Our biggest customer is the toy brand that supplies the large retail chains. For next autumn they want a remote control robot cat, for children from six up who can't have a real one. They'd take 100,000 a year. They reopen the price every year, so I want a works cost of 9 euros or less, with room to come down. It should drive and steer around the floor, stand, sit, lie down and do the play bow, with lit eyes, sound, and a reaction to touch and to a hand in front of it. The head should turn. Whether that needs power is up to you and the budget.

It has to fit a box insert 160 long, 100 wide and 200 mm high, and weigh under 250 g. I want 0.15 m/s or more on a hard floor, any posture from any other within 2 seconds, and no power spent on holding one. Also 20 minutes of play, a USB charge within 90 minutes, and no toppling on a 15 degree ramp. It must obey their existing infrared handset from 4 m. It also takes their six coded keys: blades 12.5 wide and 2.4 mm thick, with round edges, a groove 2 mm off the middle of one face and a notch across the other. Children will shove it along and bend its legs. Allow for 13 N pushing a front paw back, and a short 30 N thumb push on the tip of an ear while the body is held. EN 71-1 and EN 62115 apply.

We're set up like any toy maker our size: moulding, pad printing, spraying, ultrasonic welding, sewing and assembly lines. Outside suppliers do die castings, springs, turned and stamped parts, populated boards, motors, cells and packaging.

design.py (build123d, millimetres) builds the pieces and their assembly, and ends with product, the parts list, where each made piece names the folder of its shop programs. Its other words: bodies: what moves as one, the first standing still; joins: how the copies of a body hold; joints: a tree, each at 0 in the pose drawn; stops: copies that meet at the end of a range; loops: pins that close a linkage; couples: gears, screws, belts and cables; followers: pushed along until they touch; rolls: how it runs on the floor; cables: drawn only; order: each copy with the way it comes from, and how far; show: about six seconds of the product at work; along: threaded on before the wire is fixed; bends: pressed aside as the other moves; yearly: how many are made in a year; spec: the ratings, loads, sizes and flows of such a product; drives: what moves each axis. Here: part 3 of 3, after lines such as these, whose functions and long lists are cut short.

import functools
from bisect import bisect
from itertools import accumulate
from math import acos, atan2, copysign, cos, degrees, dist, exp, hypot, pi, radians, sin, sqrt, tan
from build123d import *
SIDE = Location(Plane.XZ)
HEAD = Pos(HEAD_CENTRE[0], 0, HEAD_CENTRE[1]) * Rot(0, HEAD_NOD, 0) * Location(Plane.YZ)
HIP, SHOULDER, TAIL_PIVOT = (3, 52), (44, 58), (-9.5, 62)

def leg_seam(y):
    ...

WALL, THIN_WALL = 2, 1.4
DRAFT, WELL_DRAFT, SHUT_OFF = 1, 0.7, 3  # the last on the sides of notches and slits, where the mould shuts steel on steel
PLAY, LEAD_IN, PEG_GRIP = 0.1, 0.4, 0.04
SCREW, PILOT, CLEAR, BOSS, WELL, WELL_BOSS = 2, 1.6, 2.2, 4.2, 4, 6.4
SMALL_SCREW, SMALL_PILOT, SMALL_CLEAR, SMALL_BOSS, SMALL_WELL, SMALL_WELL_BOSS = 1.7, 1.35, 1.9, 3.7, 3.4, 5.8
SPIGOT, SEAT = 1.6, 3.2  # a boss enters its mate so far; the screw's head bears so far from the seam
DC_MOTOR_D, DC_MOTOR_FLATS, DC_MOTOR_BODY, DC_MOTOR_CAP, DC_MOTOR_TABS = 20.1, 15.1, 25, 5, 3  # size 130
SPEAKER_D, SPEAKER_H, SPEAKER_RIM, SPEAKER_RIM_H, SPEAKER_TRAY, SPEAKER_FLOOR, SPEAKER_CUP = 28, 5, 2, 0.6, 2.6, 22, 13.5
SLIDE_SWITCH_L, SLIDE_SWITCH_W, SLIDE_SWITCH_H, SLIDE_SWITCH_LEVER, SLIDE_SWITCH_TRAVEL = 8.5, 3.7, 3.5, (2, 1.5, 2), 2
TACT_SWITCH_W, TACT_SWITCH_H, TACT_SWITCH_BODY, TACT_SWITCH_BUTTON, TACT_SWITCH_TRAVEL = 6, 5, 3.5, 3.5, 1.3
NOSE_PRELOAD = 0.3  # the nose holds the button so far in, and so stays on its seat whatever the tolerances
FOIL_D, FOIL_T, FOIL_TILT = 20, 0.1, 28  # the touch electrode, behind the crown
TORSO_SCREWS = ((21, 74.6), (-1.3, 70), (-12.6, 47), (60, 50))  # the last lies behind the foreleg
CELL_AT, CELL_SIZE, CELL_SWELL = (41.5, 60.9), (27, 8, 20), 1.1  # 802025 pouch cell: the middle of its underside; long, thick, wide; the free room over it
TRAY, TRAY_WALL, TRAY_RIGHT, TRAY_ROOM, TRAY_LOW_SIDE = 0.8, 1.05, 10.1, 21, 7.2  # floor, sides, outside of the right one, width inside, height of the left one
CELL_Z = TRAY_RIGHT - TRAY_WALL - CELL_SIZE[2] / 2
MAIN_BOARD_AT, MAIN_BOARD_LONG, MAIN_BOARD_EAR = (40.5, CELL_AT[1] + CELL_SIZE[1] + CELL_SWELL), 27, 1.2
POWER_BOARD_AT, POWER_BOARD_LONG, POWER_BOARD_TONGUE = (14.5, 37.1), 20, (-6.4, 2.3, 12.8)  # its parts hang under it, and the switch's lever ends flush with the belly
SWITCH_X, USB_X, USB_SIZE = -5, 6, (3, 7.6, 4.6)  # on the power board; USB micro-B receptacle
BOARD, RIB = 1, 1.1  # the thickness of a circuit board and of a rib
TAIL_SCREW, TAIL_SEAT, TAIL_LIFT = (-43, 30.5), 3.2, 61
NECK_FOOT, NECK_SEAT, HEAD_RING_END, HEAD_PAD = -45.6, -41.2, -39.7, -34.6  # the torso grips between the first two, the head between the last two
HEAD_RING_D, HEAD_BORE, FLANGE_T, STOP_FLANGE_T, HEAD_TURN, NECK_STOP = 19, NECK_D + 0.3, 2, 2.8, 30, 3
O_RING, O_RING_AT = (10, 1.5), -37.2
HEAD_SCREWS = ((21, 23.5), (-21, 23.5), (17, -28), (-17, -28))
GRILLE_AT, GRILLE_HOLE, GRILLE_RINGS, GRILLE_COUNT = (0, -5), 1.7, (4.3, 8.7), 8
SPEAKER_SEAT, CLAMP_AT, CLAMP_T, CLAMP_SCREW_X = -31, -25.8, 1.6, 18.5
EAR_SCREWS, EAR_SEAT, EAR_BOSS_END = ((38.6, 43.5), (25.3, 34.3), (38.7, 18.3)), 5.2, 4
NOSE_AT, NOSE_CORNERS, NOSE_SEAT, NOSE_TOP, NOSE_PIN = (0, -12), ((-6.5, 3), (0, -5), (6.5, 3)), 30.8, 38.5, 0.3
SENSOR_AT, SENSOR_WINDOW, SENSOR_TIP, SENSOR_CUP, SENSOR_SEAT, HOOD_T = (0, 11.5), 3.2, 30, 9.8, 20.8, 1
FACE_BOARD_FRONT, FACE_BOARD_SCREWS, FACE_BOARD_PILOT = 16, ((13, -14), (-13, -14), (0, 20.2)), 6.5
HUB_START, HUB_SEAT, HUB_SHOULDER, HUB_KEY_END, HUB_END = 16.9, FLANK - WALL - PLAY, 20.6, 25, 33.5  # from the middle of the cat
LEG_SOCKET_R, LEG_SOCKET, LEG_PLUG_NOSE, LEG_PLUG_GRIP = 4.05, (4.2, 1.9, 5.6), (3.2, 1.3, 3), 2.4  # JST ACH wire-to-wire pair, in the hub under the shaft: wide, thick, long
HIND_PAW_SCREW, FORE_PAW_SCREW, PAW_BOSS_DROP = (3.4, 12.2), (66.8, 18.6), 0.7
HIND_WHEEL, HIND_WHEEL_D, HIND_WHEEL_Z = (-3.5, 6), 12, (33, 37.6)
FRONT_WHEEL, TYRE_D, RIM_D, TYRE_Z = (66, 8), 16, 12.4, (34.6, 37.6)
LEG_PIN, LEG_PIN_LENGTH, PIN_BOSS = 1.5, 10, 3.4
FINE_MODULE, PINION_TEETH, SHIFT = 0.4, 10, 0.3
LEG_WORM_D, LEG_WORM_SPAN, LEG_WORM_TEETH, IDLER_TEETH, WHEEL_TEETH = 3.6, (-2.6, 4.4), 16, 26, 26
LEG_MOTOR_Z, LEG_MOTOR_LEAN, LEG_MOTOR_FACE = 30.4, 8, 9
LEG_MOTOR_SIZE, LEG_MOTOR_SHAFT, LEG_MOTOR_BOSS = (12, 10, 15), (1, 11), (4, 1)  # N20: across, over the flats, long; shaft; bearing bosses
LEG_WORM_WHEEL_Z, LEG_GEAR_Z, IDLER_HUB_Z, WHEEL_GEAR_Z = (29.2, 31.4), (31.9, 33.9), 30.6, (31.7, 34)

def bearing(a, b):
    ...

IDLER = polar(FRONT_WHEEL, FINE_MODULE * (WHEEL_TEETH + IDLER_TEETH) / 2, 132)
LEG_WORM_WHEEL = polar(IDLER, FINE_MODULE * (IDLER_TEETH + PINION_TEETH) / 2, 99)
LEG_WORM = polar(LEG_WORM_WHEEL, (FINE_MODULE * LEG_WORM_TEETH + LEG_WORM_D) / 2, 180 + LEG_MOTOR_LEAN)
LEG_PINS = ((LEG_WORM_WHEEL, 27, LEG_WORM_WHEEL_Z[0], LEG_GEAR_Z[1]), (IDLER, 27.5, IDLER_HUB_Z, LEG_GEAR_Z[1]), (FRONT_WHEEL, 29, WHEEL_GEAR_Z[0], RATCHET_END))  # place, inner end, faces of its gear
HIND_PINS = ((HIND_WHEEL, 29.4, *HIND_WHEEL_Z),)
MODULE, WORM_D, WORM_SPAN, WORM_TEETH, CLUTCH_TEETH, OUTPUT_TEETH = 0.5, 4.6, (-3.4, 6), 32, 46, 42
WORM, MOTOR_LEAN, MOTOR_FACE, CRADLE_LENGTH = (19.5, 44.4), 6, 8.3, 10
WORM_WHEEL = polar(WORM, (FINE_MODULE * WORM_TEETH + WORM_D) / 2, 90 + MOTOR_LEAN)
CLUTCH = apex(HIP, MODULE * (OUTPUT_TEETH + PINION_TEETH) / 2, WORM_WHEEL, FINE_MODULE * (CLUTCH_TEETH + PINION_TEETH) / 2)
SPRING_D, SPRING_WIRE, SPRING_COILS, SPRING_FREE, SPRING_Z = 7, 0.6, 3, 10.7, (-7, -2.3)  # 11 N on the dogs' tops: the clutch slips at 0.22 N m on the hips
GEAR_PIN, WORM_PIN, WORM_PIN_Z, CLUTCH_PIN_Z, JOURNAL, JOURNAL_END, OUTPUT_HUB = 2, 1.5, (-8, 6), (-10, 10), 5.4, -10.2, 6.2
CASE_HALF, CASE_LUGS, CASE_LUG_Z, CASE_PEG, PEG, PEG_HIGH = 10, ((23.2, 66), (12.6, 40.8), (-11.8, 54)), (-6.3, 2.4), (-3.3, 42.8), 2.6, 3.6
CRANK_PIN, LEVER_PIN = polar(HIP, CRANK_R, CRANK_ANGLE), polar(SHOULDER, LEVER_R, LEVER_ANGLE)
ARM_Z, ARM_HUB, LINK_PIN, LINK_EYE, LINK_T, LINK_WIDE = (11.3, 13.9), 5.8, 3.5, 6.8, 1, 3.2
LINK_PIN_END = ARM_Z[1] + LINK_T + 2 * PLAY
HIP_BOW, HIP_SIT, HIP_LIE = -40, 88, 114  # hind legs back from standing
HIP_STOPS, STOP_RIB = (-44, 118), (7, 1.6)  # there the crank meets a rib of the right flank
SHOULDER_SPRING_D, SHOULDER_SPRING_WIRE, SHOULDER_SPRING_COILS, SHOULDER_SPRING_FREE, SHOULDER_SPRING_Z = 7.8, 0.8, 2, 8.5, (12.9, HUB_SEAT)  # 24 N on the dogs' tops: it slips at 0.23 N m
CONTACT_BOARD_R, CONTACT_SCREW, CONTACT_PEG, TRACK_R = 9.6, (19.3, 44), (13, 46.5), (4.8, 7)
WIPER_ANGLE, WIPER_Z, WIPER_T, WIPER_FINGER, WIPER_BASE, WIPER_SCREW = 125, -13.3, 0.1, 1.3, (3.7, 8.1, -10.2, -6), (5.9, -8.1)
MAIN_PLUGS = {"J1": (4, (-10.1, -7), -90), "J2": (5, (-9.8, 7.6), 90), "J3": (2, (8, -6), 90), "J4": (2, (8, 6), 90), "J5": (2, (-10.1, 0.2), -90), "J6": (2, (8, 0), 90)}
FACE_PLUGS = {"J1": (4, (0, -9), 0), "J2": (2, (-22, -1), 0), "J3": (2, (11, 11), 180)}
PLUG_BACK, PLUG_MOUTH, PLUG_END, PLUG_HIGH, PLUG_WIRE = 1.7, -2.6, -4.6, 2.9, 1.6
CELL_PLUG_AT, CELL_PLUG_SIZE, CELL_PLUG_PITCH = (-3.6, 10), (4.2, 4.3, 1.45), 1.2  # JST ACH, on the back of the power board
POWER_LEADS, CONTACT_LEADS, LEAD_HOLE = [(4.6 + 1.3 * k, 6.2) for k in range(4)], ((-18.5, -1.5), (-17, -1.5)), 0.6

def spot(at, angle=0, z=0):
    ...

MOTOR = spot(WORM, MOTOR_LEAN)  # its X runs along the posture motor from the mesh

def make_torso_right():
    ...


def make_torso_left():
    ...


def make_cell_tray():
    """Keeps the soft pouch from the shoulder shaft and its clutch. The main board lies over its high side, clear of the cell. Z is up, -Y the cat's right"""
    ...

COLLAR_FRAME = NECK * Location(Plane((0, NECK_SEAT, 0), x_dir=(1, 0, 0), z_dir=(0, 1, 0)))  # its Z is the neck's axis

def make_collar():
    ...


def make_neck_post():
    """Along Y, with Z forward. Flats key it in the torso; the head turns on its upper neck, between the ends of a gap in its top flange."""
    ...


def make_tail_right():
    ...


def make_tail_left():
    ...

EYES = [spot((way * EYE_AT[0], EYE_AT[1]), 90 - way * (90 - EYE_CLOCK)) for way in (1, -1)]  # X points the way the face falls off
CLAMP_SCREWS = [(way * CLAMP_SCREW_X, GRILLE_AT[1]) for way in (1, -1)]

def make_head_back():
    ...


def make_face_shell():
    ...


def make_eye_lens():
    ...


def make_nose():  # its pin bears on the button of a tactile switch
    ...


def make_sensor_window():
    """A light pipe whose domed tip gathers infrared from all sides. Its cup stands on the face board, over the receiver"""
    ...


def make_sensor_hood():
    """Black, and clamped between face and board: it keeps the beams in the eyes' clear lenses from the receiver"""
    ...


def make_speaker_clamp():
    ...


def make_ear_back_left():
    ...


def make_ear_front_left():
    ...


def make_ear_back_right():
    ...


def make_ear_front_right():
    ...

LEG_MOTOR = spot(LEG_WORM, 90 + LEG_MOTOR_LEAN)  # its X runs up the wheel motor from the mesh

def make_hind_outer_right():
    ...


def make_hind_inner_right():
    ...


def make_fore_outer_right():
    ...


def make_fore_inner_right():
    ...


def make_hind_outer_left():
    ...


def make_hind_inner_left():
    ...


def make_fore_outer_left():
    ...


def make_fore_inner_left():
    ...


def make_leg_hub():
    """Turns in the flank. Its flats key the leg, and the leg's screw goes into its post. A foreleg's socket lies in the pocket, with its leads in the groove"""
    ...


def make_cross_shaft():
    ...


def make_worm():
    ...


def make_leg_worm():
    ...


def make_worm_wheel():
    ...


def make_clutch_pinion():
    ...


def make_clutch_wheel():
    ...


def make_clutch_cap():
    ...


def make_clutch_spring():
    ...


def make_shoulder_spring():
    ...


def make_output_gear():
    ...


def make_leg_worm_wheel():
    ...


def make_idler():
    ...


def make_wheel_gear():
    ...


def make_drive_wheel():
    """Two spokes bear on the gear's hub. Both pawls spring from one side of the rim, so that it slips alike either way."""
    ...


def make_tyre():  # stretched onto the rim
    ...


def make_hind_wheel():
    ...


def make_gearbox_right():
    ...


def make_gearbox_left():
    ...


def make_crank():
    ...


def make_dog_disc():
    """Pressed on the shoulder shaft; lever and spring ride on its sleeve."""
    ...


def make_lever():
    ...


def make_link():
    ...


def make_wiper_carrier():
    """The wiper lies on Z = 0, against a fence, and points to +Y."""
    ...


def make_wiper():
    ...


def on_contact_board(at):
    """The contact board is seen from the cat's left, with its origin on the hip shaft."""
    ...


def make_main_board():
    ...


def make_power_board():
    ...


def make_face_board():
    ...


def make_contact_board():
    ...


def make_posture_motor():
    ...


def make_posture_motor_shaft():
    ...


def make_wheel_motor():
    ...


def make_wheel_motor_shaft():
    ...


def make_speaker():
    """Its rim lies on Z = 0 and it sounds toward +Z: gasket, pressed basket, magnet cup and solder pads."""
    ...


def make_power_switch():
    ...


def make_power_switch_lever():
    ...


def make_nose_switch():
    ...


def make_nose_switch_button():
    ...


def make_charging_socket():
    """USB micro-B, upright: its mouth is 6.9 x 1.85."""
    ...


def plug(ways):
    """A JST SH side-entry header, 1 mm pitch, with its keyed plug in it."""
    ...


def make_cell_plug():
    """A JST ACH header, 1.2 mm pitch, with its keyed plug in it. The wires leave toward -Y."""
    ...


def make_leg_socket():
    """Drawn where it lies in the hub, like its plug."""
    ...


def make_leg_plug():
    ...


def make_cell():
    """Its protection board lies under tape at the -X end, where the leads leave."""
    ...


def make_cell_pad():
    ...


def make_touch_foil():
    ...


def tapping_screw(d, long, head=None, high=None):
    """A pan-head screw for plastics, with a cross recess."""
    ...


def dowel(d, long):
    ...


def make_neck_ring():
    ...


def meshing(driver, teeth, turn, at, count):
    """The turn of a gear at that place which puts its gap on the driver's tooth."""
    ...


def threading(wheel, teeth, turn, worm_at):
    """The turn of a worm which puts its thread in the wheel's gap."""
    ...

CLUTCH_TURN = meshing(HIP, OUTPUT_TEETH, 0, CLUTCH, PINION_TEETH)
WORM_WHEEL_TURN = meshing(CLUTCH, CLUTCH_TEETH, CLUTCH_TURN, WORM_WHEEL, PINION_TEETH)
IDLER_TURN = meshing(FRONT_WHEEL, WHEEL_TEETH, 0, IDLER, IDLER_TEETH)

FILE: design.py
LEG_WORM_WHEEL_TURN = meshing(IDLER, IDLER_TEETH, IDLER_TURN, LEG_WORM_WHEEL, PINION_TEETH)
WORM_TURN = 90 - threading(WORM_WHEEL, WORM_TEETH, WORM_WHEEL_TURN, WORM)
LEG_WORM_TURN = threading(LEG_WORM_WHEEL, LEG_WORM_TEETH, LEG_WORM_WHEEL_TURN, LEG_WORM) - 90

OVER, ABOUT, SHAFTWARD = Rot(180, 0, 0), Rot(0, 180, 0), Rot(0, -90, 0)
SIDES = {"right": 1, "left": -1}
POSTURE_MOTOR = SIDE * MOTOR * Pos(MOTOR_FACE, 0) * SHAFTWARD
WHEEL_MOTORS = {side: SIDE * LEG_MOTOR * Pos(LEG_MOTOR_FACE, 0, side * LEG_MOTOR_Z) * SHAFTWARD * Rot(0, 0, 90) for side in SIDES.values()}
MAIN_BOARD = Pos(MAIN_BOARD_AT[0], 0, MAIN_BOARD_AT[1])
POWER_BOARD = Pos(POWER_BOARD_AT[0], 0, POWER_BOARD_AT[1]) * OVER
CELL_PLUG = POWER_BOARD * spot(CELL_PLUG_AT, 90) * ABOUT
CONTACT_BOARD = SIDE * Pos(*HIP, -CASE_HALF) * ABOUT
FACE_BOARD = HEAD * Pos(0, 0, FACE_BOARD_FRONT - BOARD)
WIPER = SIDE * spot(HIP, WIPER_ANGLE, WIPER_Z)
SPEAKER = HEAD * Pos(*GRILLE_AT, SPEAKER_SEAT) * ABOUT
NOSE_SWITCH = HEAD * Pos(NOSE_AT[0], NOSE_AT[1] + NOSE_PIN, FACE_BOARD_FRONT)
PLUGS = {**{"main " + name: (ways, MAIN_BOARD * spot(at, angle, BOARD)) for name, (ways, at, angle) in MAIN_PLUGS.items()},
         **{"face " + name: (ways, FACE_BOARD * spot(at, angle) * ABOUT) for name, (ways, at, angle) in FACE_PLUGS.items()}}


def either(at, turn=0, z=0, over=OVER):
    """A place in the right leg and its twin in the left one."""
    return [SIDE * spot(at, turn, z), SIDE * spot(at, turn, -z) * over]


if __name__ == "__main__":
    hub, shaft, tyre = make_leg_hub(), make_cross_shaft(), make_tyre()
    long_screw, short_screw, small_screw = tapping_screw(SCREW, 8), tapping_screw(SCREW, 6), tapping_screw(SMALL_SCREW, 5)
    long_screws = [*(SIDE * Pos(*at, SEAT) for at in TORSO_SCREWS), *(SIDE * Pos(*at, CASE_LUG_Z[1]) for at in CASE_LUGS),
                   *(HEAD * Pos(*at, -SEAT) * OVER for at in HEAD_SCREWS), *either(HIP, z=HUB_END + THIN_WALL), *either(SHOULDER, z=HUB_END + THIN_WALL)]
    short_screws = [*(HEAD * Pos(*at, CLAMP_AT + CLAMP_T) for at in CLAMP_SCREWS), *(FACE_BOARD * Pos(at) * OVER for at in FACE_BOARD_SCREWS)]
    small_screws = [*(HEAD * Pos(way * x, y, -EAR_SEAT) * OVER for way in (1, -1) for x, y in EAR_SCREWS),
                    *(place * OVER for at in (HIND_PAW_SCREW, FORE_PAW_SCREW) for place in either(at, z=leg_seam(at[1]) - SEAT)), SIDE * Pos(*TAIL_SCREW, TAIL_SEAT),
                    CONTACT_BOARD * Pos(*on_contact_board(CONTACT_SCREW), BOARD)]
    assembly = Compound(children=[
        SIDE * make_torso_left(),  # Torso left-1
        SIDE * make_torso_right(),  # Torso right-1
        SIDE * COLLAR_FRAME * make_collar(),  # Collar-1
        HEAD * make_neck_post(),  # Neck post-1
        HEAD * Pos(0, O_RING_AT) * Rot(90, 0, 0) * make_neck_ring(),  # Neck ring-1
        SIDE * make_tail_left(),  # Tail left-1
        SIDE * make_tail_right(),  # Tail right-1
        HEAD * make_head_back(),  # Head back-1
        HEAD * make_face_shell(),  # Face-1
        HEAD * make_ear_back_left(),  # Ear back left-1
        HEAD * make_ear_front_left(),  # Ear front left-1
        HEAD * make_ear_back_right(),  # Ear back right-1
        HEAD * make_ear_front_right(),  # Ear front right-1
        *[HEAD * eye * make_eye_lens() for eye in EYES],  # Eye lens
        HEAD * Pos(NOSE_AT) * make_nose(),  # Nose-1
        HEAD * Pos(SENSOR_AT) * make_sensor_window(),  # Sensor window-1
        HEAD * Pos(SENSOR_AT) * make_sensor_hood(),  # Sensor hood-1
        FACE_BOARD * make_face_board(),  # Face board-1
        NOSE_SWITCH * make_nose_switch(),  # Nose switch-1
        NOSE_SWITCH * Pos(0, 0, -NOSE_PRELOAD) * make_nose_switch_button(),  # Nose switch button-1
        SPEAKER * make_speaker(),  # Speaker-1
        HEAD * Pos(GRILLE_AT) * make_speaker_clamp(),  # Speaker clamp-1
        HEAD * make_touch_foil(),  # Touch foil-1
        SIDE * make_hind_outer_right(),  # Hind outer right-1
        SIDE * make_hind_inner_right(),  # Hind inner right-1
        SIDE * make_hind_outer_left(),  # Hind outer left-1
        SIDE * make_hind_inner_left(),  # Hind inner left-1
        SIDE * make_fore_outer_right(),  # Fore outer right-1
        SIDE * make_fore_inner_right(),  # Fore inner right-1
        SIDE * make_fore_outer_left(),  # Fore outer left-1
        SIDE * make_fore_inner_left(),  # Fore inner left-1
        *[place * hub for at in (HIP, SHOULDER) for place in either(at, over=ABOUT)],  # Leg hub
        *[place * make_leg_socket() for place in either(SHOULDER, over=ABOUT)],  # Leg socket
        *[place * make_leg_plug() for place in either(SHOULDER, over=ABOUT)],  # Leg plug
        *[SIDE * Pos(at) * shaft for at in (HIP, SHOULDER)],  # Cross shaft
        *[place * make_hind_wheel() for place in either(HIND_WHEEL)],  # Hind wheel
        *[place * make_drive_wheel() for place in either(FRONT_WHEEL)],  # Drive wheel
        *[place * make_wheel_gear() for place in either(FRONT_WHEEL)],  # Wheel gear
        *[place * tyre for place in either(FRONT_WHEEL)],  # Tyre
        *[place * make_idler() for place in either(IDLER, IDLER_TURN)],  # Idler

        *[place * make_leg_worm_wheel() for place in either(LEG_WORM_WHEEL, LEG_WORM_WHEEL_TURN)],  # Leg worm wheel
        *[SIDE * LEG_MOTOR * Pos(0, 0, side * LEG_MOTOR_Z) * SHAFTWARD * Rot(0, 0, LEG_WORM_TURN) * make_leg_worm() for side in SIDES.values()],  # Leg worm
        *[place * make_wheel_motor() for place in WHEEL_MOTORS.values()],  # Wheel motor
        *[place * make_wheel_motor_shaft() for place in WHEEL_MOTORS.values()],  # Wheel motor shaft
        *[place * dowel(LEG_PIN, LEG_PIN_LENGTH) for at, start, *_ in LEG_PINS + HIND_PINS for place in either(at, z=start)],  # Leg pin
        SIDE * make_gearbox_left(),  # Gearbox left-1
        SIDE * make_gearbox_right(),  # Gearbox right-1
        POSTURE_MOTOR * make_posture_motor(),  # Posture motor-1
        POSTURE_MOTOR * make_posture_motor_shaft(),  # Posture motor shaft-1
        SIDE * MOTOR * SHAFTWARD * Rot(0, 0, WORM_TURN) * make_worm(),  # Worm-1
        SIDE * spot(WORM_WHEEL, WORM_WHEEL_TURN) * make_worm_wheel(),  # Worm wheel-1
        SIDE * Pos(*WORM_WHEEL, WORM_PIN_Z[0]) * dowel(WORM_PIN, WORM_PIN_Z[1] - WORM_PIN_Z[0]),  # Worm wheel pin-1
        SIDE * spot(CLUTCH, CLUTCH_TURN) * make_clutch_pinion(),  # Clutch pinion-1
        SIDE * spot(CLUTCH, CLUTCH_TURN) * make_clutch_wheel(),  # Clutch wheel-1
        SIDE * Pos(*CLUTCH, SPRING_Z[0]) * make_clutch_spring(),  # Clutch spring-1
        SIDE * Pos(CLUTCH) * make_clutch_cap(),  # Clutch cap-1
        SIDE * Pos(*CLUTCH, CLUTCH_PIN_Z[0]) * dowel(GEAR_PIN, CLUTCH_PIN_Z[1] - CLUTCH_PIN_Z[0]),  # Clutch pin-1
        SIDE * Pos(HIP) * make_output_gear(),  # Output gear-1
        SIDE * Pos(HIP) * make_crank(),  # Crank-1
        SIDE * Pos(SHOULDER) * make_lever(),  # Lever-1
        SIDE * Pos(SHOULDER) * make_dog_disc(),  # Dog disc-1
        SIDE * Pos(*SHOULDER, SHOULDER_SPRING_Z[0]) * make_shoulder_spring(),  # Shoulder spring-1
        SIDE * spot(CRANK_PIN, bearing(CRANK_PIN, LEVER_PIN) - 90, ARM_Z[1] + PLAY) * make_link(),  # Link-1
        *[SIDE * Pos(*at, LINK_PIN_END) * tapping_screw(SMALL_SCREW, 4, 4.5, 1.4) for at in (CRANK_PIN, LEVER_PIN)],  # Link screw
        CONTACT_BOARD * make_contact_board(),  # Contact board-1
        WIPER * make_wiper_carrier(),  # Wiper carrier-1
        WIPER * make_wiper(),  # Wiper-1
        WIPER * Pos(*WIPER_SCREW, WIPER_T) * tapping_screw(SMALL_SCREW, 4),  # Wiper screw-1
        SIDE * Pos(*CELL_AT, CELL_Z) * make_cell(),  # Cell-1
        Pos(CELL_AT[0], 0, CELL_AT[1]) * make_cell_tray(),  # Cell tray-1
        SIDE * Pos(*CELL_AT, TRAY_RIGHT - TRAY_WALL - TRAY_ROOM) * Rot(-WELL_DRAFT, 0, 0) * Pos(0, CELL_SIZE[1] / 2) * make_cell_pad(),  # Cell pad-1
        CELL_PLUG * make_cell_plug(),  # Cell plug-1
        MAIN_BOARD * make_main_board(),  # Main board-1
        POWER_BOARD * make_power_board(),  # Power board-1
        POWER_BOARD * Pos(SWITCH_X, 0, BOARD) * make_power_switch(),  # Power switch-1
        POWER_BOARD * Pos(SWITCH_X, 0, BOARD) * make_power_switch_lever(),  # Power switch lever-1
        POWER_BOARD * Pos(USB_X, 0, BOARD) * make_charging_socket(),  # Charging socket-1
        *[place * plug(2) for ways, place in PLUGS.values() if ways == 2],  # Two-way plug
        *[place * plug(4) for ways, place in PLUGS.values() if ways == 4],  # Four-way plug
        *[place * plug(5) for ways, place in PLUGS.values() if ways == 5],  # Five-way plug
        *[place * long_screw for place in long_screws],  # Long screw
        *[place * short_screw for place in short_screws],  # Short screw
        *[place * small_screw for place in small_screws],  # Small screw
    ])


# ---------------------------------------------------------------- the product

def point(frame, x=0, y=0, z=0):
    return [round(v, 3) for v in (frame * Pos(x, y, z)).position]


def way(frame, x=0, y=0, z=0):
    return [round(v, 5) for v in (frame * Pos(x, y, z)).position - frame.position]


def copies(name, *numbers):
    return [f"{name}-{n}" for n in numbers]


def made(name, material, finish, **more):
    return {name: {"folder": name.lower().replace(" ", "_"), "material": material, "finish": finish, **more}}


def bought(name, what, material, finish, grams, **more):
    return {name: {"bought": what, "material": material, "finish": finish, "grams": grams, **more}}


def hinge(name, on, at, axis, **more):
    return {"name": name, "type": "hinge", "on": on, "moves": name, "at": at, "axis": axis, **more}


def put(names, source=None, travel=0):
    return {"put": [names] if isinstance(names, str) else names, **({"from": source, "travel": travel} if source else {})}


ORANGE, TAN, WHITE, IVORY, BLACK = "#e07a30 plastic", "#d68e3c plastic", "#eef0f4 plastic", "#ece6d2 plastic", "black plastic"
POM = "acetal (POM)"
LEFT, RIGHT, UP, DOWN = [0, 1, 0], [0, -1, 0], [0, 0, 1], [0, 0, -1]
FRONT, BEHIND, NECK_UP = way(HEAD, z=1), way(HEAD, z=-1), way(HEAD, y=1)
OUTWARD = {"right": (1, RIGHT, LEFT), "left": (2, LEFT, RIGHT)}  # copy number, outward, inward
BIG_MOTOR, SMALL_MOTOR = "small brushed DC motor 130, 3.7 V, 13000 rpm, knurled shaft", "brushed DC motor N20, 3.7 V, 12000 rpm, 0.6 A stall, knurled shaft"
SLIDE_SWITCH, TACT_SWITCH = "slide switch SS-12D00 G2, SPDT, 50 V 0.5 A, short pins", "long-travel tactile switch 6 x 6 x 5, surface mount, 1.3 mm, 1.6 N"
PLUG_NAMES = {2: "Two-way plug", 4: "Four-way plug", 5: "Five-way plug"}
PLUG_COPIES = {name: f"{PLUG_NAMES[ways]}-{[n for n in PLUGS if PLUGS[n][0] == ways].index(name) + 1}" for name, (ways, _) in PLUGS.items()}

PIECES = {}
for name in ("Torso left", "Torso right", "Head back", "Face", *(f"{leg} {shell} {side}" for leg in ("Hind", "Fore") for shell in ("outer", "inner") for side in SIDES)):
    PIECES |= made(name, "ABS", ORANGE)
for name in (f"Ear {shell} {side}" for shell in ("back", "front") for side in SIDES):
    PIECES |= made(name, "ABS", TAN)
for name in ("Collar", "Tail left", "Tail right"):
    PIECES |= made(name, "ABS", WHITE)
for name in ("Gearbox left", "Gearbox right", "Speaker clamp"):
    PIECES |= made(name, "ABS", IVORY)
for name in ("Worm", "Leg worm", "Clutch wheel", "Clutch cap", "Output gear", "Idler", "Wiper carrier", "Crank", "Dog disc"):
    PIECES |= made(name, POM, "white plastic")
for name in ("Worm wheel", "Leg worm wheel", "Wheel gear", "Cell tray", "Leg hub", "Lever"):
    PIECES |= made(name, "PA6", IVORY)
for name in ("Main board", "Power board", "Contact board"):
    PIECES |= made(name, "FR4", "green")
PIECES |= {
    **made("Face board", "FR4", "black"), **made("Neck post", POM, ORANGE), **made("Eye lens", "PC", "clear"), **made("Nose", "ABS", "#4a2a22 plastic"),
    **made("Hind wheel", POM, BLACK), **made("Drive wheel", POM, BLACK), **made("Tyre", "TPE", "black rubber"), **made("Sensor hood", "ABS", BLACK),
    **made("Sensor window", "PC", "clear"), **made("Clutch pinion", "PA6", IVORY, set=True), **made("Link", "galvanised steel DX51D", "zinc steel"),
    **made("Cross shaft", "free-cutting steel 11SMnPb30", "steel"), **made("Clutch spring", "spring steel", "steel"), **made("Shoulder spring", "spring steel", "steel"),
    **made("Wiper", "phosphor bronze", "bronze", flexible=True),
    **bought("Posture motor", BIG_MOTOR, "steel", "zinc steel", 16.6), **bought("Posture motor shaft", BIG_MOTOR, "steel", "steel", 0.27),
    **bought("Wheel motor", SMALL_MOTOR, "steel", "zinc steel", 5), **bought("Wheel motor shaft", SMALL_MOTOR, "steel", "steel", 0.1),
    **bought("Cell", "lithium pouch cell 802025, 3.7 V, 350 mAh, 6 C, whose protection board cuts off on overcharge, deep discharge, short circuit and, by its thermistor, heat", "aluminium foil", "silver", 8),
    **bought("Cell pad", "self-adhesive foam pad 20 x 5 x 1.5", "foam", "dark grey", 0.03), **bought("Cell plug", "JST ACH header and plug, 2 ways, 2 A", "pa6", "white plastic", 0.05),
    **bought("Leg socket", "JST ACH wire-to-wire socket, 2 ways, 2 A", "pa6", "white plastic", 0.04), **bought("Leg plug", "JST ACH plug, 2 ways, 2 A", "pa6", "white plastic", 0.03),
    **bought("Speaker", "film-cone speaker, 28 mm, 8 ohm, 0.5 W", "zinc steel", "zinc steel", 5.5),
    **bought("Touch foil", "self-adhesive copper foil dot, 20 mm", "copper", "copper", 0.2, flexible=True),
    **bought("Power switch", SLIDE_SWITCH, "zinc steel", "zinc steel", 0.24), **bought("Power switch lever", SLIDE_SWITCH, "pom", BLACK, 0.04),
    **bought("Nose switch", TACT_SWITCH, "pa6", BLACK, 0.25), **bought("Nose switch button", TACT_SWITCH, "pom", "grey plastic", 0.03),
    **bought("Charging socket", "USB micro-B socket, upright, 5 V 1.8 A", "stainless steel", "steel", 0.3),
    **bought("Link screw", "flange-head screw for plastics 1.7 x 4, head 4.5", "steel", "zinc steel", 0.25, threads=[{"male": True, "d": SMALL_SCREW, "pitch": -0.7, "from": [0, 0, 0], "to": [0, 0, -4]}]),
    "Long screw": {"bought": "TAPPING 2x8", "finish": "blackened steel"}, "Short screw": {"bought": "TAPPING 2x6"}, "Small screw": {"bought": "TAPPING 1.7x5", "finish": "blackened steel"},
    "Wiper screw": {"bought": "TAPPING 1.7x4"},
    "Leg pin": {"bought": "ISO2338 1.5x10"}, "Worm wheel pin": {"bought": "ISO2338 1.5x14"}, "Clutch pin": {"bought": "ISO2338 2x20"}, "Neck ring": {"bought": "ORING 10x1.5"},
}
for ways, name in PLUG_NAMES.items():  # here and at the cell, only the header is soldered and the plug pulls out, but the two are one piece
    PIECES |= bought(name, f"JST SH side-entry header and plug, {ways} ways, 1 A a way", "pa6", "white plastic", 0.03 * (ways + 2))

FACE_PLUG_COPIES, MAIN_PLUG_COPIES = ([copy for name, copy in PLUG_COPIES.items() if name.startswith(board)] for board in ("face", "main"))
BODIES = {
    "torso": ["Torso left-1", "Torso right-1"],
    "head": ["Head back-1", "Face-1", *(f"Ear {shell} {side}-1" for shell in ("back", "front") for side in SIDES), *copies("Eye lens", 1, 2), "Sensor window-1", "Sensor hood-1", "Face board-1", "Nose switch-1",
             "Speaker-1", "Speaker clamp-1", "Touch foil-1", *FACE_PLUG_COPIES, *copies("Long screw", 8, 9, 10, 11), *copies("Short screw", *range(1, 6)), *copies("Small screw", *range(1, 7))],
    "nose": ["Nose-1"],
    "nose button": ["Nose switch button-1"],
    "tail": ["Tail left-1", "Tail right-1", "Small screw-11"],
    "switch": ["Power switch lever-1"],
    "hips": ["Cross shaft-1", "Output gear-1", "Crank-1", "Link screw-1", "Wiper carrier-1", "Wiper-1", "Wiper screw-1", *copies("Leg hub", 1, 2), *copies("Leg pin", 7, 8),
             *(f"Hind {shell} {side}-1" for shell in ("outer", "inner") for side in SIDES), *copies("Long screw", 12, 13), *copies("Small screw", 7, 8)],
    "link": ["Link-1"],
    "shoulders": ["Cross shaft-2", "Dog disc-1", "Lever-1", "Shoulder spring-1", "Link screw-2",  # one body here; above 0.23 N m the dogs lift the lever and pass under it
                  *copies("Leg hub", 3, 4), *copies("Leg socket", 1, 2), *copies("Leg plug", 1, 2), *copies("Leg pin", *range(1, 7)), *copies("Wheel motor", 1, 2),
                  *(f"Fore {shell} {side}-1" for shell in ("outer", "inner") for side in SIDES), *copies("Long screw", 14, 15), *copies("Small screw", 9, 10)],
    "clutch": ["Clutch pinion-1", "Clutch wheel-1", "Clutch spring-1", "Clutch cap-1"],  # one body here; above 0.22 N m on the hips the wheel rides over the dogs
    "worm wheel": ["Worm wheel-1"],
    "posture rotor": ["Posture motor shaft-1", "Worm-1"],
}
JOINTS = [
    hinge("hips", "torso", point(SIDE, *HIP), LEFT, range=list(HIP_STOPS)),
    hinge("link", "hips", point(SIDE, *CRANK_PIN, ARM_Z[1] + LINK_T / 2), LEFT),
    hinge("shoulders", "torso", point(SIDE, *SHOULDER), RIGHT),
    hinge("clutch", "torso", point(SIDE, *CLUTCH), LEFT),
    hinge("worm wheel", "torso", point(SIDE, *WORM_WHEEL), LEFT),
    hinge("posture rotor", "torso", point(POSTURE_MOTOR), way(POSTURE_MOTOR, z=1)),
    {**hinge("neck", "torso", point(HEAD, y=O_RING_AT), NECK_UP, range=[-HEAD_TURN, HEAD_TURN], holds_by=["Neck ring-1", "Head back-1"]), "moves": "head"},
    hinge("tail", "torso", point(SIDE, *TAIL_PIVOT), LEFT, range=[0, TAIL_LIFT]),  # a free hinge: its weight lays it on the end of its slot, and the floor lifts it when the cat sits or lies
    *({"name": name, "type": "slide", "on": "head", "moves": name, "at": point(NOSE_SWITCH, z=TACT_SWITCH_H), "axis": BEHIND, "range": [0, TACT_SWITCH_TRAVEL - NOSE_PRELOAD], **more}
      for name, more in (("nose", {"holds_by": "hand"}), ("nose button", {}))),
    {"name": "switch", "type": "slide", "on": "torso", "moves": "switch", "at": point(POWER_BOARD, SWITCH_X, 0, BOARD + SLIDE_SWITCH_H), "axis": [1, 0, 0], "range": [0, SLIDE_SWITCH_TRAVEL],
     "holds_by": ["Power switch-1", "Power switch lever-1"]},
]
COUPLES = [
    {"follows": "clutch", "drive": "hips", "ratio": -OUTPUT_TEETH / PINION_TEETH, "between": ["Clutch pinion-1", "Output gear-1"]},
    {"follows": "worm wheel", "drive": "clutch", "ratio": -CLUTCH_TEETH / PINION_TEETH, "between": ["Worm wheel-1", "Clutch wheel-1"]},
    {"follows": "posture rotor", "drive": "worm wheel", "ratio": -WORM_TEETH, "between": ["Worm-1", "Worm wheel-1"]},
]
# Hips: 0.7 mN m at 10,500 rpm through 618:1 at 35 %; the clutch sets the peak. Rising asks 0.125 N m from sitting or lying, and 0.065 from the bow.
# Wheels: 0.3 mN m at 9,500 rpm through 41.6:1 at 40 %; the tyres slip at 3 mN m, and the pawls set the peak.
DRIVES = [{"joint": "hips", "by": ["Posture motor-1", "Posture motor shaft-1"], "rated": 0.15, "peak": 0.22, "speed": 100}]
JOINS = [["Worm-1", "Posture motor shaft-1", "press"], ["Clutch pinion-1", "Clutch cap-1", "stake"], ["Cell pad-1", "Cell tray-1", "glue"], ["Touch foil-1", "Head back-1", "glue"],
         *([copy, "Cross shaft-1", "press"] for copy in ("Output gear-1", "Crank-1", "Wiper carrier-1", *copies("Leg hub", 1, 2))),
         *([copy, "Cross shaft-2", "press"] for copy in ("Dog disc-1", *copies("Leg hub", 3, 4))),
         ["Power switch-1", "Power board-1", "solder"], ["Charging socket-1", "Power board-1", "solder"], ["Cell plug-1", "Power board-1", "solder"], ["Nose switch-1", "Face board-1", "solder"],
         *([copy, "Main board-1", "solder"] for copy in MAIN_PLUG_COPIES), *([copy, "Face board-1", "solder"] for copy in FACE_PLUG_COPIES)]
LEG_GROUPS, LEG_STEPS, EAR_STEPS = [], [], []
for side, (n, out, inward) in OUTWARD.items():
    z, motor = SIDES[side], WHEEL_MOTORS[SIDES[side]]
    BODIES |= {f"{side} hind wheel": [f"Hind wheel-{n}"], f"{side} front wheel": [f"Wheel gear-{n}", f"Drive wheel-{n}", f"Tyre-{n}"], f"{side} idler": [f"Idler-{n}"],
               f"{side} worm wheel": [f"Leg worm wheel-{n}"], f"{side} rotor": [f"Wheel motor shaft-{n}", f"Leg worm-{n}"]}
    JOINTS += [hinge(f"{side} hind wheel", "hips", point(SIDE, *HIND_WHEEL, z * sum(HIND_WHEEL_Z) / 2), LEFT),
               hinge(f"{side} front wheel", "shoulders", point(SIDE, *FRONT_WHEEL, z * TYRE_Z[0]), LEFT),
               hinge(f"{side} idler", "shoulders", point(SIDE, *IDLER, z * LEG_GEAR_Z[0]), LEFT),
               hinge(f"{side} worm wheel", "shoulders", point(SIDE, *LEG_WORM_WHEEL, z * LEG_MOTOR_Z), LEFT),
               hinge(f"{side} rotor", "shoulders", point(motor), way(motor, z=1))]
    COUPLES += [{"follows": f"{side} idler", "drive": f"{side} front wheel", "ratio": -WHEEL_TEETH / IDLER_TEETH, "between": [f"Idler-{n}", f"Wheel gear-{n}"]},
                {"follows": f"{side} worm wheel", "drive": f"{side} idler", "ratio": -IDLER_TEETH / PINION_TEETH, "between": [f"Leg worm wheel-{n}", f"Idler-{n}"]},
                {"follows": f"{side} rotor", "drive": f"{side} worm wheel", "ratio": LEG_WORM_TEETH, "between": [f"Leg worm-{n}", f"Leg worm wheel-{n}"]}]
    DRIVES += [{"joint": f"{side} front wheel", "by": [f"Wheel motor-{n}", f"Wheel motor shaft-{n}"], "rated": 0.005, "peak": 0.025, "speed": 1370}]
    JOINS += [[f"Leg worm-{n}", f"Wheel motor shaft-{n}", "press"], [f"Tyre-{n}", f"Drive wheel-{n}", "press"], [f"Ear front {side}-1", "Head back-1", "press"],
              [f"Leg socket-{n}", f"Leg hub-{n + 2}", "glue"], [f"Leg plug-{n}", f"Leg socket-{n}", "press"]]
    LEG_GROUPS += [
        {"group": f"{side} motor", "steps": [put([f"Wheel motor-{n}", f"Wheel motor shaft-{n}"]), put(f"Leg worm-{n}", way(motor, z=1), 10)]},
        {"group": f"{side} wheel", "steps": [put(f"Drive wheel-{n}"), put(f"Tyre-{n}", out, 6)]},
        {"group": f"{side} shoulder hub", "steps": [put(f"Leg hub-{n + 2}"), put(f"Leg socket-{n}", out, 14)]},
        {"group": f"{side} foreleg", "steps": [put(f"Fore inner {side}-1"), put(copies("Leg pin", n, n + 2, n + 4), out, 12), put(f"Leg worm wheel-{n}", out, 12), put(f"@{side} motor", out, 15),
                                               put(f"Idler-{n}", out, 12), put(f"Wheel gear-{n}", out, 12), put(f"@{side} wheel", out, 12), put(f"Fore outer {side}-1", out, 20),
                                               put(f"Small screw-{n + 8}", inward, 15)]},
        {"group": f"{side} hind leg", "steps": [put(f"Hind inner {side}-1"), put(f"Leg pin-{n + 6}", out, 12), put(f"Hind wheel-{n}", out, 12), put(f"Hind outer {side}-1", out, 20),
                                                put(f"Small screw-{n + 6}", inward, 15)]}]
    EAR_STEPS += [put(f"Ear front {side}-1", FRONT, 15), put(f"Ear back {side}-1", BEHIND, 40), put(copies("Small screw", *range(7 - 3 * n, 10 - 3 * n)), BEHIND, 40)]
    LEG_STEPS += [put(f"@{side} hind leg", out, 25), put(f"Leg plug-{n}", out, 12), put(f"@{side} foreleg", out, 25), put(copies("Long screw", n + 11, n + 13), out, 18)]

# Gears, dogs, pawls and bores are greased. What is pressed on a cross shaft is clocked by the press's nest, which takes a hub by its flats and pocket, the crank by its pin,
# the carrier by its boss and the disc by its dogs; the right hubs are pressed in the open torso, against the left ones' posts.
# A foreleg's lead is plugged into its hub from outside, just before the leg is pushed on. The head's leads are long enough to be plugged in with the face 40 mm off.
# The steps leave the wires out
ORDER = [
    *LEG_GROUPS,
    {"group": "posture motor", "steps": [put(["Posture motor-1", "Posture motor shaft-1"]), put("Worm-1", way(POSTURE_MOTOR, z=1), 10)]},
    {"group": "clutch", "steps": [put("Clutch pinion-1"), put("Clutch wheel-1", LEFT, 14), put("Clutch spring-1", LEFT, 10), put("Clutch cap-1", LEFT, 6)]},
    {"group": "wiper", "steps": [put("Wiper carrier-1"), put("Wiper-1", RIGHT, 6), put("Wiper screw-1", RIGHT, 8)]},
    {"group": "hip shaft", "steps": [put("Cross shaft-1"), put("Output gear-1", RIGHT, 38)]},
    {"group": "gearbox", "steps": [put("Gearbox left-1"), put(["Clutch pin-1", "Worm wheel pin-1"], RIGHT, 15), put("@clutch", RIGHT, 22), put("Worm wheel-1", RIGHT, 16), put("@posture motor", RIGHT, 22),
                                   put("@hip shaft", RIGHT, 38), put("Gearbox right-1", RIGHT, 28), put(copies("Long screw", 5, 6, 7), RIGHT, 20), put("Contact board-1", LEFT, 18),
                                   put("Small screw-12", LEFT, 8), put("@wiper", LEFT, 18), put("Leg hub-2", LEFT, 10), put("Crank-1", RIGHT, 16)]},
    {"group": "shoulder shaft", "steps": [put("Cross shaft-2"), put("@left shoulder hub", LEFT, 10)]},
    {"group": "main board", "steps": [put("Main board-1"), put(MAIN_PLUG_COPIES, UP, 8)]},
    {"group": "power board", "steps": [put("Power board-1"), put(["Power switch-1", "Power switch lever-1"], DOWN, 6), put("Charging socket-1", DOWN, 6), put("Cell plug-1", UP, 5)]},
    {"group": "cell", "steps": [put("Cell tray-1"), put("Cell pad-1", UP, 8), put("Cell-1", UP, 10)]},
    {"group": "neck", "steps": [put("Neck post-1"), {"put": ["Neck ring-1"], "from": NECK_UP, "travel": 8}]},
    {"group": "tail", "steps": [put("Tail left-1"), put("Tail right-1", RIGHT, 10), put("Small screw-11", RIGHT, 10)]},
    {"group": "face board", "steps": [put("Face board-1"), put(["Nose switch-1", "Nose switch button-1"], FRONT, 6), put(FACE_PLUG_COPIES, BEHIND, 8)]},
    {"group": "sensor window", "steps": [put("Sensor window-1"), put("Sensor hood-1", FRONT, 16)]},
    {"group": "face", "steps": [put("Face-1"), put([*copies("Eye lens", 1, 2), "Nose-1"], BEHIND, 42), put("@sensor window", BEHIND, 42), put("@face board", BEHIND, 25),
                                put(copies("Short screw", 3, 4, 5), BEHIND, 25)]},
    {"group": "back of the head", "steps": [put("Head back-1"), put("Touch foil-1", FRONT, 28), put("Speaker-1", FRONT, 35), put("Speaker clamp-1", FRONT, 32), put(copies("Short screw", 1, 2), FRONT, 32),
                                            *EAR_STEPS]},
    put("Torso left-1"), put("@shoulder shaft", RIGHT, 45), put("@gearbox", RIGHT, 60), put("@power board", RIGHT, 25), put("@cell", RIGHT, 40), put("@main board", RIGHT, 40),
    put("Dog disc-1", RIGHT, 16), put("Lever-1", RIGHT, 16), put("Shoulder spring-1", RIGHT, 14), put("Link-1", RIGHT, 12), put(copies("Link screw", 1, 2), RIGHT, 12),
    put("Leg hub-1", RIGHT, 12), put("@right shoulder hub", RIGHT, 12), put("@neck", RIGHT, 15), put("@tail", RIGHT, 15),
    put("Torso right-1", RIGHT, 40), put(copies("Long screw", 1, 2, 3, 4), RIGHT, 28), put("Collar-1", NECK_UP, 25),
    put("@back of the head", BEHIND, 15), put("@face", FRONT, 15), put(copies("Long screw", 8, 9, 10, 11), BEHIND, 30),
    *LEG_STEPS,
]

WIRE, WIRE_BEND, FOIL_R = 0.7, 2.4, 35.9  # AWG 30 hook-up wire


def corner(body, frame, at, step):
    """A corner of a harness: the body that holds it, its middle, and the step from one wire to the next."""
    return body, Vector(point(frame, *at)), Vector(way(frame, *step))


def inside(x, y, z, step=(0, 0, 0.9), body="torso"):
    return corner(body, SIDE, (x, y, z), step)


def from_plug(name, run, hand=1, shift=0):
    """The wires' end in a plug, and their first corner so far in front of it."""
    return [corner("head" if name.startswith("face") else "torso", PLUGS[name][1], (shift, PLUG_END - out, PLUG_WIRE), (hand, 0, 0)) for out in (-0.45, run)]


def into_holes(board_frame, holes, run):
    """The last corner of wires that are soldered into a board from its back, and their ends."""
    (x0, y0), (x1, y1), gaps = holes[0], holes[-1], len(holes) - 1
    return [corner("torso", board_frame, ((x0 + x1) / 2, (y0 + y1) / 2, z), ((x1 - x0) / gaps, (y1 - y0) / gaps, 0)) for z in (-run, 0)]


def harness(colours, *corners):
    """Wires side by side, straight from corner to corner, with a bend at each."""
    wires = []
    for k, colour in enumerate(colours):
        places = [middle + step * (k - (len(colours) - 1) / 2) for _, middle, step in corners]
        runs = [(b - a).normalized() for a, b in zip(places, places[1:])]
        marks = [(corners[0][0], places[0], runs[0])]
        for (body, *_), place, before, after in zip(corners[1:], places[1:], runs, runs[1:]):
            back = WIRE_BEND * tan(radians(before.get_angle(after)) / 2)
            marks += [(body, place - before * back, before), (body, place + after * back, after)]
        marks.append((corners[-1][0], places[-1], runs[-1]))
        wires.append({"d": WIRE, "finish": f"{colour} plastic", "through": [[body, [round(v, 2) for v in at], [round(v, 3) for v in run]] for body, at, run in marks]})
    return wires


def wheel_leads(side, name):
    """From the main board down in front of the cell, round the shoulder clutch with slack and up the hub's groove to the socket; from the plug to the motor, with a fold to plug it in by."""
    x, y, motor, pair = SHOULDER[0], SHOULDER[1] - LEG_SOCKET_R, WHEEL_MOTORS[side], (CELL_PLUG_PITCH, 0, 0)
    back, apart, plug_end = -LEG_MOTOR_SIZE[2] - 1.5, LEG_MOTOR_SIZE[0] - 2.6, HUB_SHOULDER + LEG_SOCKET[2] + LEG_PLUG_GRIP
    leg = lambda x, y, z, step: inside(x, y, side * z, (*step[:2], side * step[2]), "shoulders")
    return [*harness(("red", "blue"), *from_plug(name, 1.75, -side), inside(58.1, 63, side * 6, (0, 0, side)), inside(58.8, 55.9, side * 9, (0, 0, side)), inside(51.6, 55.9, side * 15.9, (-0.3, 0.8, 0.6 * side)),
                     leg(x + 5.5, y - 5.5, 15.9, (-0.7, 0.9, 0)), leg(x, y - 5.5, 15.9, (0.9, 0.9, 0)), leg(x, y, HUB_SEAT, (1, 0, 0)), leg(x, y, HUB_SHOULDER + 0.45, pair)),
            *harness(("red", "blue"), leg(x, y, plug_end - 0.45, pair), leg(x, y, 31.2, (0.9, -0.9, 0)), leg(x + 6.6, y, 31.2, (0.7, -0.7, 0)), leg(x + 6.6, y + 8, 31.2, (0.9, 0, 0)),
                     leg(x + 6.6, y + 8, 26.2, (0.9, 0, 0)), leg(x + 6.2, y + 0.5, 26.2, (1.5, 0, 0)), *(corner("shoulders", motor, (0, 0, back - run), (-apart, 0, 0)) for run in (2.8, 0)))]


def in_head(*places, step=(0.9, 0, 0)):
    return [corner("head", HEAD, at, step) for at in places]


CELL_END = (CELL_AT[0] - CELL_SIZE[0] / 2, CELL_AT[1] + 5.6, 8.2)
TERMINAL = (0, 1, -DC_MOTOR_BODY - 2.4)
CABLES = [
    *harness(("red", "black"), inside(*CELL_END, (0, 0, 1)), inside(24.7, *CELL_END[1:], (0, 0, 1)), inside(24.5, 56, 10, (0, 0, 1)), inside(24, 45, 10, (0, 0, 1)),
             *(corner("torso", CELL_PLUG, (0, -CELL_PLUG_SIZE[1] / 2 - out, CELL_PLUG_SIZE[2] / 2), (-CELL_PLUG_PITCH, 0, 0)) for out in (0.9, -0.45))),
    *harness(("red", "red", "black", "black"), *from_plug("main J1", 2.45), inside(23.4, 50, 7.2, (0, 0, 0.9)), *into_holes(POWER_BOARD, POWER_LEADS, 4)),
    *harness(("yellow", "black"), *from_plug("main J5", 2.4), inside(23.4, 69.4, -8, (-1.3, -0.3, 0)), inside(22.8, 54, -7.4, (-0.9, 0, 0)), *into_holes(CONTACT_BOARD, CONTACT_LEADS, 2.9)),
    *harness(("red", "blue"), *from_plug("main J6", 2, -1), inside(58.6, 62.5, 0, (0, 0, 1)), inside(58.2, 57, 0, (0, 0, 5)),
             *(corner("torso", POSTURE_MOTOR, (0, TERMINAL[1] + run, TERMINAL[2]), (0.66 * DC_MOTOR_D, 0, 0)) for run in (3, 0))),
    *wheel_leads(1, "main J3"), *wheel_leads(-1, "main J4"),
    *harness(("red", "black", "white", "green"), *from_plug("main J2", 1.5, shift=-0.5), corner("torso", HEAD, (0, NECK_FOOT - 5, 0), (0.9, 0, 0)),
             *in_head((0, HEAD_PAD + 7, 0), (0, -18, -14), (0, 8, -14), (0, 8, 3), (0, -18.6, 3)), *from_plug("face J1", 5, -1)[::-1]),
    *harness(("black", "red"), *from_plug("face J2", 5), *in_head((-22, -10, 0), (-22, 14, -4), (-14, 14, -16), step=(-0.9, 0, 0)),
             *(corner("head", SPEAKER, (0, -9.6, -SPEAKER_TRAY - 1.2 - run), (3, 0, 0)) for run in (6, 0))),
    *harness(("white",), *from_plug("face J3", 5, shift=-0.5), *in_head((11, 20, 2), (14, -8, -2), (12, -8, -14)), *(corner("head", HEAD * Rot(-90 - FOIL_TILT, 0, 0), (0, 0, FOIL_R - run), (0, 0, 0)) for run in (8, 0))),
]

product = {
    "name": "Remote-control robot cat",
    "yearly": 100000,
    "pieces": PIECES, "bodies": BODIES, "joins": JOINS, "joints": JOINTS, "couples": COUPLES, "drives": DRIVES,
    "loops": [{"between": ["link", "shoulders"], "at": point(SIDE, *LEVER_PIN, ARM_Z[1] + LINK_T / 2), "axis": LEFT}],
    "stops": [{"joint": "hips", "at": end, "between": ["Crank-1", "Torso right-1"]} for end in HIP_STOPS]
    + [{"joint": "neck", "at": end, "between": ["Head back-1", "Neck post-1"]} for end in (-HEAD_TURN, HEAD_TURN)]
    + [{"joint": "tail", "at": end, "between": ["Tail left-1", "Torso left-1"]} for end in (0, TAIL_LIFT)],
    "rolls": {"along": [1, 0, 0], "driven_by": "right front wheel",
              "wheels": [[f"{side} {end} wheel", f"{piece}-{n}"] for side, (n, *_) in OUTWARD.items() for end, piece in (("front", "Tyre"), ("hind", "Hind wheel"))]},
    "followers": [{"joint": "nose button", "between": ["Nose switch button-1", "Nose-1"], "toward": -1}],
    "bends": [["Wiper-1", "Contact board-1"]],
    # CELL, 3.7 V, 2.1 A: cell - two wires - plug J2 of the power board, whose charger takes 5 V from the USB socket, gives 0.29 A and lights a lamp until the cell is full; the switch lights that lamp too.
    # VBAT, 3.7 V, 1.55 A: the slide switch opens a FET on the power board, and so cuts the drives too; the USB's 5 V holds that FET shut - four wires - main board.
    # Posture motor, started on a ramp, 0.8 A while the clutch slips: bridge U3, plug J6; U1 stops it if the next position doesn't come in 3 s.
    # Wheel motors, 0.25 A, 0.6 A stalled: bridges U2 and U4, plugs J3 and J4, sockets in the shoulders' hubs; U1 reads their shunts, and stops a motor after 0.5 s over 0.45 A.
    # Position switch: controller U1, plug J5. Head, 0.25 A and the serial line, each TxD to the other's RxD: five-way plug J2 - four wires up the neck - face board.
    # Face board: speaker on the bridge output of the voice chip U2, plug J2; touch foil on plug J3; the eyes' lamps, infrared receiver, nose and key switches are on the board.
    "cables": CABLES,
    "order": ORDER,
    "show": [{"light": True, "seconds": 0.4}, {"move": {"right front wheel": 1080}, "seconds": 1.2}, {"move": {"hips": HIP_SIT}, "seconds": 1}, {"move": {"neck": 25}, "seconds": 0.6},
             {"move": {"hips": HIP_LIE, "neck": -25}, "seconds": 0.6}, {"move": {"hips": HIP_BOW, "neck": 0}, "seconds": 1.6}, {"move": {"hips": 0}, "seconds": 0.5}, {"move": {"right front wheel": 0}, "seconds": 1.2}],
    "spec": {"grams": 210, "volts": 3.7, "size": [None, None, 170], "loads": [{"on": "Fore outer right-1", "newtons": 13, "way": [-1, 0, 0], "at": point(SIDE, *FORE_PAW_SCREW, 38)},
                                                                              {"on": "Ear front left-1", "newtons": 30, "way": BEHIND, "at": point(HEAD, *EAR_SCREWS[0], 2)}]},
}
